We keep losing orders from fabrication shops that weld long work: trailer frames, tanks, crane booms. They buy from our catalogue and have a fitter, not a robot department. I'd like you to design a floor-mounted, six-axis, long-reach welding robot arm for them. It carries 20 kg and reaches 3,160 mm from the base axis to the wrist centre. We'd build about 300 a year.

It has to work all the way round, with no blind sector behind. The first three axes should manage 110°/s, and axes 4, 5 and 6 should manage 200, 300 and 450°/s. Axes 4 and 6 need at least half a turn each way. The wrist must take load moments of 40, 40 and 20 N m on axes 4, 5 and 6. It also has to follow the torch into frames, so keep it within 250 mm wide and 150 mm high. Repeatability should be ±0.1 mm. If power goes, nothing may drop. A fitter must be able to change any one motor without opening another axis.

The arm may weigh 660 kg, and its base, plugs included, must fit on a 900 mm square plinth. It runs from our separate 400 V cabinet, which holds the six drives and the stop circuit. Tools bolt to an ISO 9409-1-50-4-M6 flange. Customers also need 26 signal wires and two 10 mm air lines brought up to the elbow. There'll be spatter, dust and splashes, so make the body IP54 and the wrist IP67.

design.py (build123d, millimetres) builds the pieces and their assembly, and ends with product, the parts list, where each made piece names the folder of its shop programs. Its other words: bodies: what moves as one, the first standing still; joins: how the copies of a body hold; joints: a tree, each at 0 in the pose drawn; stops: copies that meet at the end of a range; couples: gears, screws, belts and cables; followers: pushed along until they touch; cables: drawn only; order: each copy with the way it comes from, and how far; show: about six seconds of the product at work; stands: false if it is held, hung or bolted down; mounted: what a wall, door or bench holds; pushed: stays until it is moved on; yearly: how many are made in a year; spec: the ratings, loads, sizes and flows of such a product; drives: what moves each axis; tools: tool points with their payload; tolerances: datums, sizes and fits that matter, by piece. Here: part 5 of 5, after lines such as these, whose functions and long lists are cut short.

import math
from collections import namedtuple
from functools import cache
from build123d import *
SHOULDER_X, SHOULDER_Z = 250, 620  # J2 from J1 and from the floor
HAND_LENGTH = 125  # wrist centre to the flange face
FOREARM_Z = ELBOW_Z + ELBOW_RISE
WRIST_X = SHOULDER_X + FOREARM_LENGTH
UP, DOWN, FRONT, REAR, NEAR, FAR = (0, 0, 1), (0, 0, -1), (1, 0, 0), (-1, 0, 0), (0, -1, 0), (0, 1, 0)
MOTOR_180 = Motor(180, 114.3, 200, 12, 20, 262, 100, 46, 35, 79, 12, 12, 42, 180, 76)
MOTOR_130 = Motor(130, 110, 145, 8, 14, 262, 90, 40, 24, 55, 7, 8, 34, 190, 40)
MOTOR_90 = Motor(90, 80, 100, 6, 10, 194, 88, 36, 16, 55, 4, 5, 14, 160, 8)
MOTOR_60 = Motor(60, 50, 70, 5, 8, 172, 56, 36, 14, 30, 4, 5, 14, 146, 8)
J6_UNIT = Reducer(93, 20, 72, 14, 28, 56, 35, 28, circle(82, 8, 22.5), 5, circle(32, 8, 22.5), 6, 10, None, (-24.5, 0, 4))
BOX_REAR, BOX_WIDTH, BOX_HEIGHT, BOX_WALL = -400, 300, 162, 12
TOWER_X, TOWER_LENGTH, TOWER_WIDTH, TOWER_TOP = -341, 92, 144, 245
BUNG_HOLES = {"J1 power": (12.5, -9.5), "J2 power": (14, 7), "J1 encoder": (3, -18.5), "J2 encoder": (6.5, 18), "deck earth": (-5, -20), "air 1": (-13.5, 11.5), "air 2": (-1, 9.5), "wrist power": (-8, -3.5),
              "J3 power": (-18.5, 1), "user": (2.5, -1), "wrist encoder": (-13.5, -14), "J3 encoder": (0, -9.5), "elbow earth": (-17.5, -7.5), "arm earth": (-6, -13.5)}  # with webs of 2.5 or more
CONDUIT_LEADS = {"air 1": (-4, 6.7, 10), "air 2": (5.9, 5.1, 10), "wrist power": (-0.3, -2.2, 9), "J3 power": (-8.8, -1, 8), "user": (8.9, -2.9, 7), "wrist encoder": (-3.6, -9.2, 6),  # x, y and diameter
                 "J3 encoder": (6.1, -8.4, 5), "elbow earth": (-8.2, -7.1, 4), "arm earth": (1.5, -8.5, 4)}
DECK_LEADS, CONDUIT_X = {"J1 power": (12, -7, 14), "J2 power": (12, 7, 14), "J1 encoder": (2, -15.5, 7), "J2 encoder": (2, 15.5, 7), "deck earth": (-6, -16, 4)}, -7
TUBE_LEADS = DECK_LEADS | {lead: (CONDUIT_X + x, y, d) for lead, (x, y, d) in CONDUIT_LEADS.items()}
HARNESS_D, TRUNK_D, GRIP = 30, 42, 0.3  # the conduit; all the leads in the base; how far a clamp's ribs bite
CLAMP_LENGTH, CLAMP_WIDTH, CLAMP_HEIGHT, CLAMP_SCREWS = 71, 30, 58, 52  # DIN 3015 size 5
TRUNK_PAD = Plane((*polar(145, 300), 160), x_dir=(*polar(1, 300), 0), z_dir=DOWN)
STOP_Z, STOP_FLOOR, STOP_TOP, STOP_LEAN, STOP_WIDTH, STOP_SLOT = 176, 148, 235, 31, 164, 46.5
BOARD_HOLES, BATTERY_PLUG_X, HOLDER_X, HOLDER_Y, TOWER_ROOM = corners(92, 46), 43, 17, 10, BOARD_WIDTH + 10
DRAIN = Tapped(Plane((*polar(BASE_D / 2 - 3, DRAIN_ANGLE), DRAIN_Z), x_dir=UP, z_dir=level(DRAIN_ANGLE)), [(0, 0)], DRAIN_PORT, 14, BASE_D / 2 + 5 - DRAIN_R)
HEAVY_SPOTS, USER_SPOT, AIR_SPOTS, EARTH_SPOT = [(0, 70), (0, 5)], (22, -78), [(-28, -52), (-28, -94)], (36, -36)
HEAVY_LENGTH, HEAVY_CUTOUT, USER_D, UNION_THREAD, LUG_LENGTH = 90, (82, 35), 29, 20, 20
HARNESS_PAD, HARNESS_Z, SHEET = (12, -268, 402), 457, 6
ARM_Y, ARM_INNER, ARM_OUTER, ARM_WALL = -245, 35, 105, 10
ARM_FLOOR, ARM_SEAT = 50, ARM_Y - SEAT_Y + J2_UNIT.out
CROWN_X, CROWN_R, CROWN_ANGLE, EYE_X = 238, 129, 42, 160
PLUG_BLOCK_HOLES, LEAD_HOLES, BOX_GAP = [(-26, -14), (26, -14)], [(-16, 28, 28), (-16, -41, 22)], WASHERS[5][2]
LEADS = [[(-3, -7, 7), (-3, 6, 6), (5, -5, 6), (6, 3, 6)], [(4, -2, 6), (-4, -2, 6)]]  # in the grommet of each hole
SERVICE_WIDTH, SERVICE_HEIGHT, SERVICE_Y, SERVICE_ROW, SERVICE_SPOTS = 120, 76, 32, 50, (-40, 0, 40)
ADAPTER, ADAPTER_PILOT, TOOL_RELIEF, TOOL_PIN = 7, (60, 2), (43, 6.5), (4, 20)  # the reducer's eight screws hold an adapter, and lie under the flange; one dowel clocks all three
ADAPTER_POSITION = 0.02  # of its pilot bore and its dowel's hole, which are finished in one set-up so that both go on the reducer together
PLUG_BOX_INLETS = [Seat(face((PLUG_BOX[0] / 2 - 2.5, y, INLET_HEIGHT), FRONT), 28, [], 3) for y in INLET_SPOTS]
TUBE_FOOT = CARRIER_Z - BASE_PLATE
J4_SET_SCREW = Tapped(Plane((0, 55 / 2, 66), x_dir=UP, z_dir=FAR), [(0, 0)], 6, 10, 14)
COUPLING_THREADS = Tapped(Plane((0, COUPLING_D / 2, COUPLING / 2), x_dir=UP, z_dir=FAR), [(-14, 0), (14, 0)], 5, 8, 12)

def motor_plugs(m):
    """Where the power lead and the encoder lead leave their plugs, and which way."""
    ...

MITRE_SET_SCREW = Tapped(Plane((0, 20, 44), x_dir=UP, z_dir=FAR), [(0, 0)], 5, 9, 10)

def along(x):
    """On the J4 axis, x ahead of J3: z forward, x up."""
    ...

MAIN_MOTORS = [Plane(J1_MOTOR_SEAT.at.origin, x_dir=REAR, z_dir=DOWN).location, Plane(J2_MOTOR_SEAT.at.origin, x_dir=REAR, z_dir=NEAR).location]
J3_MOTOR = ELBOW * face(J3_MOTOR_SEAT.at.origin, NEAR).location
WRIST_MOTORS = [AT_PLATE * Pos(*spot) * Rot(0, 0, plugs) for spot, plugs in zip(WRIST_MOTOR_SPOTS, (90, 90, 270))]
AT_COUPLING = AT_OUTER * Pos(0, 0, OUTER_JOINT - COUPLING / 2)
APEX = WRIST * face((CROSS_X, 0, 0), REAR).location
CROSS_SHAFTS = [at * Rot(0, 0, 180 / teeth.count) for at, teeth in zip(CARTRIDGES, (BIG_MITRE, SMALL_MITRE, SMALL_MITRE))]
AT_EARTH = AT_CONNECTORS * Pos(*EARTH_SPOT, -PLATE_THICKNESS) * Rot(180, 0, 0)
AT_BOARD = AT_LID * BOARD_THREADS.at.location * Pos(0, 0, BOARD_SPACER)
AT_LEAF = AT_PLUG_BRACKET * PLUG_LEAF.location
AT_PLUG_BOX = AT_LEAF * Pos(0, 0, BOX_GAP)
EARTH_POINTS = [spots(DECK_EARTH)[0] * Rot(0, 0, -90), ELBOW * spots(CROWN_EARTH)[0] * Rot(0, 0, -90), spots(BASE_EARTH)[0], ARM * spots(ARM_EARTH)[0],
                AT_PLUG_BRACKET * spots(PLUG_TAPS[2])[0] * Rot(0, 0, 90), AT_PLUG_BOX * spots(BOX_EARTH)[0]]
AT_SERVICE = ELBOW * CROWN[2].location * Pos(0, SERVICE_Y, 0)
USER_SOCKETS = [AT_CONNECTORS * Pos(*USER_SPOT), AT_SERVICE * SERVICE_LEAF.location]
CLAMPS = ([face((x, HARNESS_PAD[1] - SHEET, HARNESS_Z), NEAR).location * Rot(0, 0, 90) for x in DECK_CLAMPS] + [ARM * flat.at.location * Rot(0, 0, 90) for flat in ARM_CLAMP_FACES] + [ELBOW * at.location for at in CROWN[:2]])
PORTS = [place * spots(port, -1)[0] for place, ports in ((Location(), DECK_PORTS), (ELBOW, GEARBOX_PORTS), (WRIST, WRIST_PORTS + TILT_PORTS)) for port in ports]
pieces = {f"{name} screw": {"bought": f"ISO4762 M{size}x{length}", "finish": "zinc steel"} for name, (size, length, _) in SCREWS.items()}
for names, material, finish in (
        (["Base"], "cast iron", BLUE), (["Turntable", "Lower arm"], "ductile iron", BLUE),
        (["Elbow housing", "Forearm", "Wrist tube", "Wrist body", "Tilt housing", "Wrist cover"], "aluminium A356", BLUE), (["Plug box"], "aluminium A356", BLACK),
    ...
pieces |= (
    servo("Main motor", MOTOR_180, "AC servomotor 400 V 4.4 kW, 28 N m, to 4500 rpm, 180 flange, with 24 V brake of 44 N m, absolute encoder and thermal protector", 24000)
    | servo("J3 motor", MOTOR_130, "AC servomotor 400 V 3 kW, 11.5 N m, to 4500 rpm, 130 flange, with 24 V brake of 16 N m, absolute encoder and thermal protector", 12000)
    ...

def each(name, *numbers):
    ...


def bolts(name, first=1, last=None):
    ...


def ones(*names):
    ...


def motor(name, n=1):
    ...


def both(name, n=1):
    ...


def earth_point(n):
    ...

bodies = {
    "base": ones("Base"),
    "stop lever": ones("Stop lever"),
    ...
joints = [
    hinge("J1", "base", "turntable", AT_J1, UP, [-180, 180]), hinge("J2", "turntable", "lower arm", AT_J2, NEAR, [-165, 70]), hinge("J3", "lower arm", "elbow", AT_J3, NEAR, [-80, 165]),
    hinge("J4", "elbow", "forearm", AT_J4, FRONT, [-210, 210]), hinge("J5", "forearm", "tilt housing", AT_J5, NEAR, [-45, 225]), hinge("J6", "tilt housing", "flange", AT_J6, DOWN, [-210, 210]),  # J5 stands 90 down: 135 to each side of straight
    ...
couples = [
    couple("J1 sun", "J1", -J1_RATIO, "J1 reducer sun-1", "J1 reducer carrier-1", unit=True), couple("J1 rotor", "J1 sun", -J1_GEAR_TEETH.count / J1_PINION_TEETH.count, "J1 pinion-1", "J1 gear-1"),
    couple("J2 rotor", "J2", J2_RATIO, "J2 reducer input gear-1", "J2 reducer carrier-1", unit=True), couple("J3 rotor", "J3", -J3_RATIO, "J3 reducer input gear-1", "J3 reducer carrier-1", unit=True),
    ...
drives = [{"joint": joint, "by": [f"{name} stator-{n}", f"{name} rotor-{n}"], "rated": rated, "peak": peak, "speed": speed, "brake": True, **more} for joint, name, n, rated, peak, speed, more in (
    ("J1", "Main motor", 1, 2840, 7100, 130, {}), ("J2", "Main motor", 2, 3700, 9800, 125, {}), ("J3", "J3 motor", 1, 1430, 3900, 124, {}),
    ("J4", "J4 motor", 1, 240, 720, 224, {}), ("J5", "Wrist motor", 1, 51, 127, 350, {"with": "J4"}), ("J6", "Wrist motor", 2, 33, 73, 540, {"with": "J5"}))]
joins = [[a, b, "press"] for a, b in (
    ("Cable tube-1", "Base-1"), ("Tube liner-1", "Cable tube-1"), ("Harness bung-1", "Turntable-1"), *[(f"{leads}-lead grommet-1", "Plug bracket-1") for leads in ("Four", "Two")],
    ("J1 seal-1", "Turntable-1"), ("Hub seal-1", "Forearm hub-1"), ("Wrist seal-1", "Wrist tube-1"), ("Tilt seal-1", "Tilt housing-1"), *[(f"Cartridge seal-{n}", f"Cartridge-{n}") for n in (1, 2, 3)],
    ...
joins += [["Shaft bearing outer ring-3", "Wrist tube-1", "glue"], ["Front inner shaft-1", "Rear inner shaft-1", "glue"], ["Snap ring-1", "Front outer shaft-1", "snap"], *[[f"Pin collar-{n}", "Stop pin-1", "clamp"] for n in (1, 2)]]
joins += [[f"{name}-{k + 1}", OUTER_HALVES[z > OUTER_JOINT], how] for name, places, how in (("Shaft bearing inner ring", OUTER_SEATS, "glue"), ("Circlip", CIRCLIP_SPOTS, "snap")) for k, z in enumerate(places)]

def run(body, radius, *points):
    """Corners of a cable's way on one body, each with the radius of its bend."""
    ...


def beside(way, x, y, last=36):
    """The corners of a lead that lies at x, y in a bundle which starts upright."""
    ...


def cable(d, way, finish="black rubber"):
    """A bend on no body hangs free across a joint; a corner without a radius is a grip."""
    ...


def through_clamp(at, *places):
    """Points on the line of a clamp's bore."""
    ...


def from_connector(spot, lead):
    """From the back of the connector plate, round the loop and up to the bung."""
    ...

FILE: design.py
def on_deck(spot, lead, height, *corners):
    """A lead that leaves the harness on the deck."""
    return from_connector(spot, lead) + run("turntable", 3 * TUBE_LEADS[lead][2] + 2, (*BUNG_HOLES[lead], height), *corners)


def into_plug(body, at, m, k, radius, lead):
    """The last straight, into a motor's power plug (0) or encoder plug (1)."""
    spot, way = motor_plugs(m)[k]
    return run(body, radius, (at * Pos(Vector(spot) + Vector(way) * lead)).position, (at * Pos(spot)).position)


CONDUIT_R, CLAMP_Y, RECESS_Y = 92, HARNESS_PAD[1] - SHEET - CLAMP_HEIGHT / 2, ARM_Y - ARM_FLOOR - CLAMP_HEIGHT / 2
CROWN_WAY = lambda y, z=0: (SHOULDER_X + CROWN_X, y, FOREARM_Z + CROWN_R + CLAMP_HEIGHT / 2 + z)
DECK_WAY = run("turntable", 44, (CONDUIT_X, 0, TUBE_FOOT), (CONDUIT_X, 0, 524), (-70, 48, 500))
J2_LOOP = (run("turntable", CONDUIT_R, (-238, 48, 470), (-238, -198, 470), (-78, CLAMP_Y, HARNESS_Z), (150, CLAMP_Y, HARNESS_Z), (165, -422, 474)) + run(None, CONDUIT_R, (228, -520, 535))
           + run("lower arm", CONDUIT_R, (230, -438, 648), (SHOULDER_X, RECESS_Y, 676)))
IN_ARM = run("lower arm", CONDUIT_R, (SHOULDER_X, RECESS_Y, 800), (235, -290, 1000), (235, -290, 1440), (SHOULDER_X, RECESS_Y, 1628))
J3_LOOP = run("lower arm", CONDUIT_R, (SHOULDER_X, RECESS_Y, 1708), (258, -385, 1806)) + run(None, CONDUIT_R, (315, -380, 1925)) + run("elbow", CONDUIT_R, CROWN_WAY(-162, -91))
TRUNK = DECK_WAY + J2_LOOP + IN_ARM + J3_LOOP + run("elbow", CONDUIT_R, CROWN_WAY(-60.6), CROWN_WAY(24))
SLEEVES = [run("turntable", 0, (-112, 48, 492.5)) + J2_LOOP + run("lower arm", 0, *through_clamp(CLAMPS[2], -22)),
           run("lower arm", 0, *through_clamp(CLAMPS[3], 22)) + J3_LOOP + run("elbow", 0, *through_clamp(CLAMPS[4], 20)), run("elbow", 0, *through_clamp(CLAMPS[5], -24, 0, 24))]
POWER, SIGNAL = [[(x + 30 - 20 * k, y) for k in range(4)] for x, y in HEAVY_SPOTS]


def in_conduit(spot, lead, way=TRUNK):
    """A lead that rises from its hole in the bung, and closes up with the others before the conduit."""
    x, y = BUNG_HOLES[lead]
    return from_connector(spot, lead) + beside(way, x - CONDUIT_X, y)[:1] + beside(way, *CONDUIT_LEADS[lead][:2])[1:]


def to_service(x):
    return run("elbow", 32, (AT_SERVICE * Pos(x, -34, SERVICE_ROW)).position, (AT_SERVICE * Pos(x, -15, SERVICE_ROW)).position)


def from_block(hole, k, radius, beyond=0):
    """From the plug block, out through a grommet, and so far beyond it."""
    at, (x, y, _) = AT_LEAF * Pos(*LEAD_HOLES[hole][:2]), LEADS[hole][k]
    start = AT_LEAF * Pos(LEAD_HOLES[hole][0] + x, PLUG_BLOCK_HOLES[0][1] + (9, -9)[hole], 22)
    return run("elbow", radius, start.position, (at * Pos(x, y, 22)).position, *[(at * Pos(x, y, -SHEET - beyond)).position] * bool(beyond))


def into_box(k, lead, radius, end):
    """A lead that turns back behind the first clamp on the elbow, through gland k to the plug block."""
    gland, turning = (AT_PLUG_BOX * PLUG_BOX_INLETS[k].at.location).position, lead[-2][1]
    return lead[:-2] + run("elbow", radius, turning, (422, turning.Y - 16, turning.Z - 8), gland + (85, 0, 0), gland - (15.5, 0, 0), (AT_LEAF * Pos(end)).position)


def to_lug(body, at, radius, lead):
    return run(body, radius, *[(at * Pos(-x, 0, 4)).position for x in (LUG_LENGTH + lead, LUG_LENGTH)])


# Supply, all from the cabinet, which holds the fuses, and whose stop circuit cuts the drives and so sets the brakes:
#   400 V three-phase from six servo drives, on heavy connector 1: J1 and J2 16.5 A (45 A peak) by 14 mm leads, J3 9 A (25 A) by an 8 mm lead,
#     J4 2.8 A (8.4 A), J5 and J6 1.7 A (5 A) by a 9 mm lead to the plug block, and by short leads from there; the leads in the conduit have thin ETFE cores
#   24 V 5 A for the six brakes, from each drive's brake output, by a pair in each power lead
#   5 V 1 A and a serial line for the six encoders and motor thermistors, from each drive's feedback input, on heavy connector 2:
#     J1 and J2 by 7 mm leads, J3 by a 5 mm lead, J4 to J6 by a 6 mm lead to the plug block, and by short leads from there
#   3.6 V from the battery board to heavy connector 2, which keeps the encoders' turn counts; its lead is long enough to lay the lid aside
#   26 user wires of 24 V 2 A and two 10 mm air lines, from the connector plate to the service bracket
#   earth from heavy connector 1 by a lead each to the connector plate, base, turntable, lower arm and elbow, by a core in each power lead to its motor,
#     and from the plug block to the plug bracket and the plug box
# The conduit is a wire-stiffened sleeve of 28 bore, three fifths full, and ends behind its clamps. Its loop at J2 is 570 long, and has room for R 90 at both ends of the range.
EARTH, ELBOW_EARTH = "#b4c828 plastic", in_conduit((0, 82), "elbow earth")
cables = [
    *[cable(HARNESS_D, way, "black plastic") for way in SLEEVES], cable(TRUNK_D, run("base", 0, *through_clamp(TRUNK_PAD.location, -30, 0, 30)), "black plastic"),
    cable(14, on_deck(POWER[0], "J1 power", 560, (-120, 30, 630)) + into_plug("turntable", MAIN_MOTORS[0], MOTOR_180, 0, 44, 75)),
    cable(7, on_deck(SIGNAL[0], "J1 encoder", 735) + into_plug("turntable", MAIN_MOTORS[0], MOTOR_180, 1, 24, 50)),
    cable(14, on_deck(POWER[1], "J2 power", 508, (20, 86, 508)) + into_plug("turntable", MAIN_MOTORS[1], MOTOR_180, 0, 44, 73)),
    cable(7, on_deck(SIGNAL[1], "J2 encoder", 492, (0, 150, 480)) + into_plug("turntable", MAIN_MOTORS[1], MOTOR_180, 1, 24, 128)),
    cable(8, in_conduit(POWER[2], "J3 power") + run("elbow", 32, CROWN_WAY(62), (400, 140, 2062)) + run("elbow", 32, (355, 135, 1970)) + into_plug("elbow", J3_MOTOR, MOTOR_130, 0, 32, 70)),
    cable(5, in_conduit(SIGNAL[2], "J3 encoder") + run("elbow", 20, CROWN_WAY(55), (400, 150, 2062)) + into_plug("elbow", J3_MOTOR, MOTOR_130, 1, 20, 110)),
    cable(9, into_box(0, in_conduit(POWER[3], "wrist power"), 28, (4, -5, 22))),
    cable(6, into_box(1, in_conduit(SIGNAL[3], "wrist encoder"), 20, (21, -17, 23))),
    cable(7, in_conduit(USER_SPOT, "user") + to_service(SERVICE_SPOTS[1])),
    *[cable(10, in_conduit(spot, lead) + to_service(x), "blue plastic") for spot, lead, x in zip(AIR_SPOTS, ("air 1", "air 2"), SERVICE_SPOTS[::2])],
    cable(7, from_block(0, 0, 22) + into_plug("elbow", WRIST_MOTORS[0], MOTOR_90, 0, 22, 61)),
    cable(6, from_block(0, 1, 19) + into_plug("elbow", WRIST_MOTORS[0], MOTOR_90, 1, 19, 121)),
    cable(6, from_block(1, 0, 19, 19) + into_plug("elbow", WRIST_MOTORS[1], MOTOR_60, 0, 19, 19)),
    cable(6, from_block(1, 1, 19, 19) + into_plug("elbow", WRIST_MOTORS[1], MOTOR_60, 1, 19, 33)),
    cable(6, from_block(0, 2, 19, 12) + run("elbow", 19, (298, -60, 1977.5), (298, 81, 1977.5)) + into_plug("elbow", WRIST_MOTORS[2], MOTOR_60, 0, 19, 23)),
    cable(6, from_block(0, 3, 19, 16) + run("elbow", 19, (306, -60, 1977.5), (306, 89, 1977.5)) + into_plug("elbow", WRIST_MOTORS[2], MOTOR_60, 1, 19, 73)),
    cable(4, run("base", 14, (TOWER_X, BATTERY_PLUG_X, AT_BOARD.position.Z - 11.5), (TOWER_X, BATTERY_PLUG_X, 135), (TOWER_X, -120, 135), (TOWER_X, -120, 81), (TOWER_X, 18, 81), (BOX_REAR + 14.4, 18, 81))),
    cable(5, run("base", 16, (BOX_REAR + 14.4, 60, 117), (BOX_REAR + 44, 60, 117), (BOX_REAR + 44, EARTH_SPOT[1], 117), (AT_EARTH * Pos(-44, 0, 45.5)).position) + to_lug("base", AT_EARTH, 16, 24), EARTH),
    cable(4, on_deck((20, 82), "deck earth", 490, (-8, -56, 490)) + to_lug("turntable", EARTH_POINTS[0], 14, 18), EARTH),
    cable(4, ELBOW_EARTH[:-1] + run("elbow", 13, ELBOW_EARTH[-1][1] + (0, 40, 0)) + to_lug("elbow", EARTH_POINTS[1], 13, 16), EARTH),
    cable(5, run("base", 16, (BOX_REAR + 14.4, 70, 120), (-300, 70, 120), (-200, 45, 120)) + to_lug("base", EARTH_POINTS[2], 16, 25), EARTH),
    cable(4, in_conduit((-20, 82), "arm earth", DECK_WAY + J2_LOOP + IN_ARM[:3]) + to_lug("lower arm", EARTH_POINTS[3], 36, 90), EARTH),
    cable(3, to_lug("elbow", EARTH_POINTS[4], 0, 21)[:1] + to_lug("elbow", EARTH_POINTS[4], 0, 10), EARTH),
    cable(3, run("elbow", 10, (EARTH_POINTS[5] * Pos(-LUG_LENGTH - 11, 15, 4)).position) + to_lug("elbow", EARTH_POINTS[5], 10, 11), EARTH)]


def put(names, way=None, travel=60, **more):
    return {"put": [names] if isinstance(names, str) else names, **({"from": list(way), "travel": travel} if way else {}), **more}


def group(name, *steps):
    return {"group": name, "steps": [s for step in steps for s in (step if isinstance(step, list) else [step])]}


def outward(at, axis="z"):
    return tuple(getattr(Plane(at), f"{axis}_dir"))


def back(way):
    return tuple(-v for v in way)


def servo_steps(name, n, way):
    return [put(motor(name, n) + each(f"{name} rotor", n)), put(each(f"{name} O-ring", n), way, 100)]


def reducer_steps(axis, way, pin):
    return [put(ones(f"{axis} reducer case", f"{axis} reducer carrier")), put(f"{axis} O-ring-1", in_place="opened"), put(f"{axis} output O-ring-1", way, 20), put(pin, way, 30)]


def mitre_steps(gear, n, way):
    return [put(gear, way, 40), put(f"End washer-{n}", way, 30), put(f"Shaft end screw-{n}", way, 30)]


def cartridge_steps(n, gear, end, way):
    return [group(f"sealed cartridge {n}", put(f"Cartridge-{n}"), put(f"Cartridge seal-{n}", back(way), 30), put(f"Cartridge O-ring-{n}", in_place="opened")),
            group(f"cartridge {n}", put(f"Cross shaft-{n}"), put(both("Cross bearing", 2 * n), way, 30), put(f"@sealed cartridge {n}", back(way), 70), put(both("Cross bearing", 2 * n - 1), back(way), 30), put(f"Small shim-{end}", back(way), 30),
                  put(each("Small key", 2 * n + 1, 2 * n + 2), outward(CROSS_SHAFTS[n - 1], "x"), 10), mitre_steps(gear, end, back(way))), put(f"@cartridge {n}", way, 110), put(bolts("Cartridge", 4 * n - 3, 4 * n), way, 30)]


def earth_steps(n, travel=30):
    return [put(name, outward(EARTH_POINTS[n - 1]), travel) for name in earth_point(n)]


def port_steps(*numbers):
    return [put(f"Port plug-{n}", outward(PORTS[n - 1]), 20) for n in numbers]


def belt_steps(n, pulleys, way):
    return [put(each("Pulley", *pulleys), way, 30), put(f"Belt-{n}", way, 30), put(each("Pulley washer", *pulleys), way, 20), put(each("Shaft end screw", *[6 + k for k in pulleys]), way, 30),
            group(f"idler {n}", put(f"Idler eccentric-{n}"), put(both("Idler", n), way, 20)), put(f"@idler {n}", way, 30), put(f"End washer-{6 + n}", way, 20), put(f"Idler screw-{n}", way, 40),
            put(f"Cover gasket-{n}", way, 40), put(each("Cover spacer washer", *range(7 * n - 6, 7 * n + 1)), way, 30), put(f"Wrist cover-{n}", way, 50),
            put(bolts("Cover", 7 * n - 6, 7 * n), way, 40)]


def clamp_steps(n, screws):
    return [put(f"Conduit clamp-{n}", outward(CLAMPS[n - 1]), 80), put(screws, outward(CLAMPS[n - 1]), 90)]


SERVICE_WAY = outward(USER_SOCKETS[1])
# Base and turntable are joined and screwed on a turnover stand; the turntable hangs by two of its motor threads and a sling through the shoulder.
# A fitting sleeve covers groove and keyway while the outer shaft passes a seal. J5's case screws are tightened last, when the cartridge opposite has centred the axis.
order = [
    put("Base-1"), put("Cable tube-1", UP, 130), put("Tube liner-1", UP, 260), put("Drain plug-1", outward(DRAIN.at.location), 30),
    put("Stop lever-1", UP, 110), put(each("Pin collar", 1, 2), UP, 100), put("Stop pin-1", REAR, 170),
    group("J1 gear", put("J1 gear-1"), put(both("J1 bearing", 2), UP, 30)),
    group("J1 drive", reducer_steps("J1", DOWN, "Output dowel-1"), put(both("J1 bearing"), UP), put("J1 reducer sun-1", UP), put("@J1 gear", UP), put(bolts("J1 gear"), UP)),
    group("turntable", put("Turntable-1"), put("J1 seal-1", DOWN, 130), put("@J1 drive", DOWN, 130), put(bolts("J1 case"), DOWN, 70), put("Stop dog-1", DOWN), put(bolts("Dog"), DOWN, 100)),
    put("@turntable", UP, 230), put(bolts("J1 carrier"), DOWN, 90),
    group("J1 motor", servo_steps("Main motor", 1, DOWN), put("J1 pinion-1", DOWN, 80), put("J1 pinion washer-1", DOWN, 20), put("Main end screw-1", DOWN, 40)), put("@J1 motor", UP, 120), put(bolts("Main motor", 1, 4), UP, 300),
    group("J2 reducer", reducer_steps("J2", NEAR, "Output dowel-2")), put("@J2 reducer", NEAR, 160), put(bolts("J2 case"), NEAR, 110),
    group("J2 motor", servo_steps("Main motor", 2, NEAR), put("J2 reducer input gear-1", NEAR, 80), put("Main end screw-2", NEAR, 140)), put("@J2 motor", FAR, 320), put(bolts("Main motor", 5), FAR, 300),
    put(each("Buffer", 1, 2), NEAR, 120), put(bolts("Buffer", 1, 2), NEAR, 120), put("Grease plug-1", NEAR), *port_steps(1, 2),
    put("Lower arm-1", NEAR, 120), put(bolts("J2 carrier"), NEAR, 120),
    group("J3 reducer", reducer_steps("J3", NEAR, "Output dowel-3")),
    group("J4 gear", put("J4 gear-1"), put(both("J4 bearing"), FRONT), put("J4 reducer sun-1", FRONT), put("J4 set screw-1", outward(along(0) * J4_SET_SCREW.at.location), 20), put(both("Sun bearing"), FRONT, 20)),
    group("J4 reducer", reducer_steps("J4", FRONT, "Flange dowel-1")),
    group("elbow", put("Elbow housing-1"), put("@J3 reducer", NEAR), put(bolts("J3 case"), NEAR, 110), put(each("Buffer", 3, 4), NEAR, 100), put(bolts("Buffer", 3), NEAR, 100),
          put("@J4 gear", FRONT, 130), put("Bearing retainer-1", FRONT, 120), put(bolts("Retainer"), FRONT, 130), put("@J4 reducer", FRONT, 80), put(bolts("J4 case"), FRONT, 70),
          put(each("Motor plate dowel", 1, 2), REAR, 30), put("Grease valve-1", UP), port_steps(3, 4, 5)),
    put("@elbow", FAR, 120), put(bolts("J3 carrier"), NEAR, 120), put(each("Grease plug", 2, 3), NEAR, 80),
    group("J3 motor", servo_steps("J3 motor", 1, NEAR), put("J3 reducer input gear-1", NEAR), put("J3 end screw-1", NEAR, 120)), put("@J3 motor", FAR, 280), put(bolts("J3 motor"), FAR, 300),
    put("Forearm hub-1", FRONT), put(bolts("Hub"), FRONT), put("Hub seal-1", FRONT, 30), put("Hub plug-1", DOWN, 20), put("Flange dowel-2", FRONT, 30),
    group("front tube", put("Front outer shaft-1"), put("Needle bearing-3", REAR, 160), put("Needle bearing-4", FRONT, 160), put("Circlip-5", REAR), put(both("Shaft bearing", 2), REAR), put("Outer shaft key-3", UP, 10)),
    group("rear tube", put("Rear outer shaft-1"), put("Needle bearing-1", REAR, 160), put("Needle bearing-2", FRONT, 160), put("Circlip-4", REAR, 220), put(both("Shaft bearing", 4), REAR, 220), put("Circlip-3", REAR, 220),
          put("Outer shaft key-2", UP, 10)),
    group("front rod", put("Front inner shaft-1"), put(both("Inner bearing", 2), FRONT, 40)),
    group("shafts", put("@front tube"), put("@front rod", FRONT, 700), put(ones("Snap ring", "Bearing spacer"), FRONT, 30), put("Rear inner shaft-1", REAR, 30), put("Shaft pin-1", UP, 20), put("Shaft coupling-1", REAR, 900), put("@rear tube", REAR, 870),
          put(each("Coupling set screw", 1, 2), outward(AT_COUPLING * COUPLING_THREADS.at.location), 20), put(both("Inner bearing"), REAR, 30)),
    put("@shafts", FRONT, 240), put(both("Shaft bearing"), REAR, 60),
    put("Outer shaft key-1", path=[[0, 0, 6], [-60, 0, 0]]), put("J5 gear-1", REAR, 50), put("Circlip-1", REAR, 40), put("Small key-1", path=[[0, 0, 6], [-60, 0, 0]]), *mitre_steps("J6 gear-1", 6, REAR),
    put("Forearm-1", FRONT, 1280), put(bolts("Forearm"), FRONT), put("Flange dowel-3", FRONT, 30),
    put("Wrist tube-1", FRONT, 600), put(each("Wrist tube screw", 1, 2, 7, 8), path=[[45, 0, 0], [0, 0, 150]]), put(bolts("Wrist tube", 3, 6), path=[[45, 0, 0], [0, 0, -150]]),
    put("Wrist seal-1", FRONT, 80), put("Circlip-2", FRONT, 70), put(both("Shaft bearing", 3), FRONT, 70), put(ones("Large shim", "Small shim"), FRONT), put(["Outer shaft key-4", "Small key-2"], UP, 30),
    put("Outer shaft mitre-1", FRONT), put("Mitre set screw-1", outward(APEX * MITRE_SET_SCREW.at.location), 20), *mitre_steps("Small mitre-1", 1, FRONT),
    group("motor plate", put("Motor plate-1"), put("Motor plate O-ring-1", FRONT, 20)), put("@motor plate", REAR, 40), put(bolts("Motor plate"), REAR, 40),
    *[step for k, (name, n, screws) in enumerate((("J4 motor", 1, bolts("J4 motor")), ("Wrist motor", 1, bolts("Wrist motor", 1, 4)), ("Wrist motor", 2, bolts("Wrist motor", 5)))) for step in (
        group(f"J{4 + k} motor", servo_steps(name, n, FRONT), put(f"J{4 + k} pinion-1", FRONT), put(f"Pinion washer-{1 + k}", FRONT, 30), put(f"J{4 + k} end screw-1", FRONT)), put(f"@J{4 + k} motor", REAR, 100), put(screws, REAR, 250))],

    put("Wrist O-ring-1", FRONT, 70), put("Flange dowel-4", FRONT, 30), put("Wrist body-1", FRONT, 80), put(bolts("Wrist", 1, 2), path=[[-40, 0, 0], [0, 100, 0]]), put(bolts("Wrist", 3), path=[[-40, 0, 0], [0, -100, 0]]), *port_steps(6, 7),
    group("tilt housing", put("Tilt housing-1"), put("J5 dowel-1", FAR, 20), put(both("Tilt bearing"), NEAR, 30), put("Tilt seal-1", NEAR, 20), port_steps(8, 9)), put("@tilt housing", FRONT, 130),
    group("J5 drive", put(ones("J5 reducer case", "J5 flexspline", "J5 wave generator")), put("J5 O-ring-1", in_place="opened"), put("J5 output O-ring-1", NEAR, 20), put("Small key-9", FRONT, 10)),
    put("@J5 drive", FAR), put(bolts("J5 output"), NEAR, 130), *cartridge_steps(3, "Small mitre-3", 3, NEAR), put(bolts("J5 case"), FAR),
    *cartridge_steps(1, "J5 cross mitre-1", 5, FAR), *cartridge_steps(2, "Small mitre-2", 2, NEAR),
    group("J6 drive", put(ones("J6 reducer case", "J6 flexspline", "J6 wave generator")), put("J6 O-ring-1", in_place="opened"), put("Small shim-4", UP, 30), put("Small key-10", FRONT, 10), mitre_steps("Small mitre-4", 4, UP)),
    put("@J6 drive", DOWN, 110), put(bolts("J6 case"), DOWN),
    group("flange adapter", put("Flange adapter-1"), put("J6 dowel-1", DOWN, 30)),
    put("@flange adapter", DOWN, 30), put(bolts("Adapter"), DOWN, 30), put("Tool flange-1", DOWN, 30), put(bolts("Flange"), DOWN, 40), *belt_steps(1, (1, 4), FAR), *belt_steps(2, (2, 3), NEAR),
    put("Harness plate-1", NEAR, 40), put(bolts("Bracket", 1, 2), NEAR, 40), *clamp_steps(1, bolts("Deck clamp", 1, 2)), *clamp_steps(2, bolts("Deck clamp", 3)),
    *[step for n in range(3, 7) for step in clamp_steps(n, bolts("Clamp", 2 * n - 5, 2 * n - 4))],
    put("Harness clamp-1", DOWN, 170), put(bolts("Clamp", 9), DOWN, 180), *earth_steps(1), *earth_steps(2), *earth_steps(3, 190), *earth_steps(4, 80),
    put("Plug bracket-1", UP, 220), put(bolts("Bracket", 3), UP, 200), put(ones("Four-lead grommet", "Two-lead grommet"), NEAR, 20), put("Plug block-1", NEAR, 40), put(bolts("Plug block"), NEAR, 40), *earth_steps(5),
    group("plug box", put("Plug box-1"), put(ones("Cable gland", "Signal gland"), FRONT, 30)), put("Box gasket-1", NEAR, 40), put(each("Spacer washer", *range(5, 11)), NEAR, 30),
    put("@plug box", NEAR, 70), put(bolts("Box foot"), NEAR), *earth_steps(6, 50),
    put("Box gasket-2", NEAR, 20), put(each("Spacer washer", *range(11, 15)), NEAR, 20), put("Plug box lid-1", NEAR, 30), put(bolts("Plug box"), NEAR, 80),
    put("Service bracket-1", outward(AT_SERVICE), 40), put(bolts("Service bracket"), outward(AT_SERVICE), 90), put(["User socket-2"] + each("Air union", 3, 4), SERVICE_WAY, 40), put(bolts("User socket", 5), SERVICE_WAY, 30),
    group("connector plate", put("Connector plate-1"), put(each("Heavy connector", 1, 2) + ones("User socket", "Earth screw") + each("Air union", 1, 2), REAR, 40), put(bolts("Heavy connector") + bolts("User socket", 1, 4), REAR, 30),
          *[put(name, FRONT, 30) for name in ones("Earth lock washer", "Earth lug", "Earth nut")]),
    put("Plate gasket-1", REAR, 30), put(each("Plate spacer washer", *range(1, 9)), REAR, 20), put("@connector plate", REAR), put(bolts("Connector plate"), REAR, 40),
    group("battery lid", put("Battery lid-1"), put(each("Board spacer", 1, 2, 3, 4), DOWN, 20), put("Battery board-1", DOWN, 20), put(bolts("Board"), DOWN, 30)),
    put("Lid gasket-1", UP, 20), put(each("Spacer washer", 1, 2, 3, 4), UP, 20), put("@battery lid", UP, 35), put(bolts("Lid"), UP, 30),
    put("Harness bung-1", UP, 40), put("Harness gland-1", UP, 30), put(bolts("Gland"), UP, 40), put("Floor cover-1", DOWN, 20), put(bolts("Floor cover"), DOWN, 20)]

product = {
    "name": "Six-axis long-reach welding robot, 20 kg at 3160 mm", "yearly": 300, "pieces": pieces, "bodies": bodies, "joins": joins, "joints": joints, "couples": couples, "drives": drives, "cables": cables, "order": order,
    "stops": [{"joint": "stop lever", "at": end, "between": ["Stop lever-1", "Base-1"]} for end in (0, 2 * STOP_LEAN)], "followers": [{"joint": "stop lever", "between": ["Stop lever-1", "Stop dog-1"], "pushed": True}],
    "tools": [{"on": "Tool flange-1", "at": [WRIST_X, 0, FOREARM_Z - HAND_LENGTH], "payload_kg": 20}],
    "tolerances": {"Flange adapter": {"datums": [[0, 0, 0], [J6_UNIT.out_d / 2, 0, -2]], "features": [
        {"at": at, "d": d, "position": ADAPTER_POSITION} for at, d in (([0, 0, -2], J6_UNIT.out_d), ([*J6_UNIT.pin[:2], ADAPTER / 2], TOOL_PIN[0]))]}},
    "stands": False, "mounted": ["Base-1"],
    "show": [
        {"move": {"J1": -40, "J2": -25, "J3": -15, "J4": 30, "J5": 35, "J6": -110}, "seconds": 1.5},
        {"move": {"J1": -25, "J2": -38, "J3": -4, "J4": 35, "J5": 45, "J6": -110}, "seconds": 0.8},
        {"move": {"J1": 0, "J2": -30, "J3": -16, "J4": 0, "J5": 46, "J6": 0}, "seconds": 1.2, "steady": True},
        {"move": {"J1": 25, "J2": -38, "J3": -4, "J4": -35, "J5": 45, "J6": 110}, "seconds": 1.2, "steady": True},
        {"move": {"J1": 0, "J2": 0, "J3": 0, "J4": 0, "J5": 0, "J6": 0}, "seconds": 1.5}],
    "spec": {"grams": 660000, "volts": 400, "ip": 54},  # the wrist is IP67
}
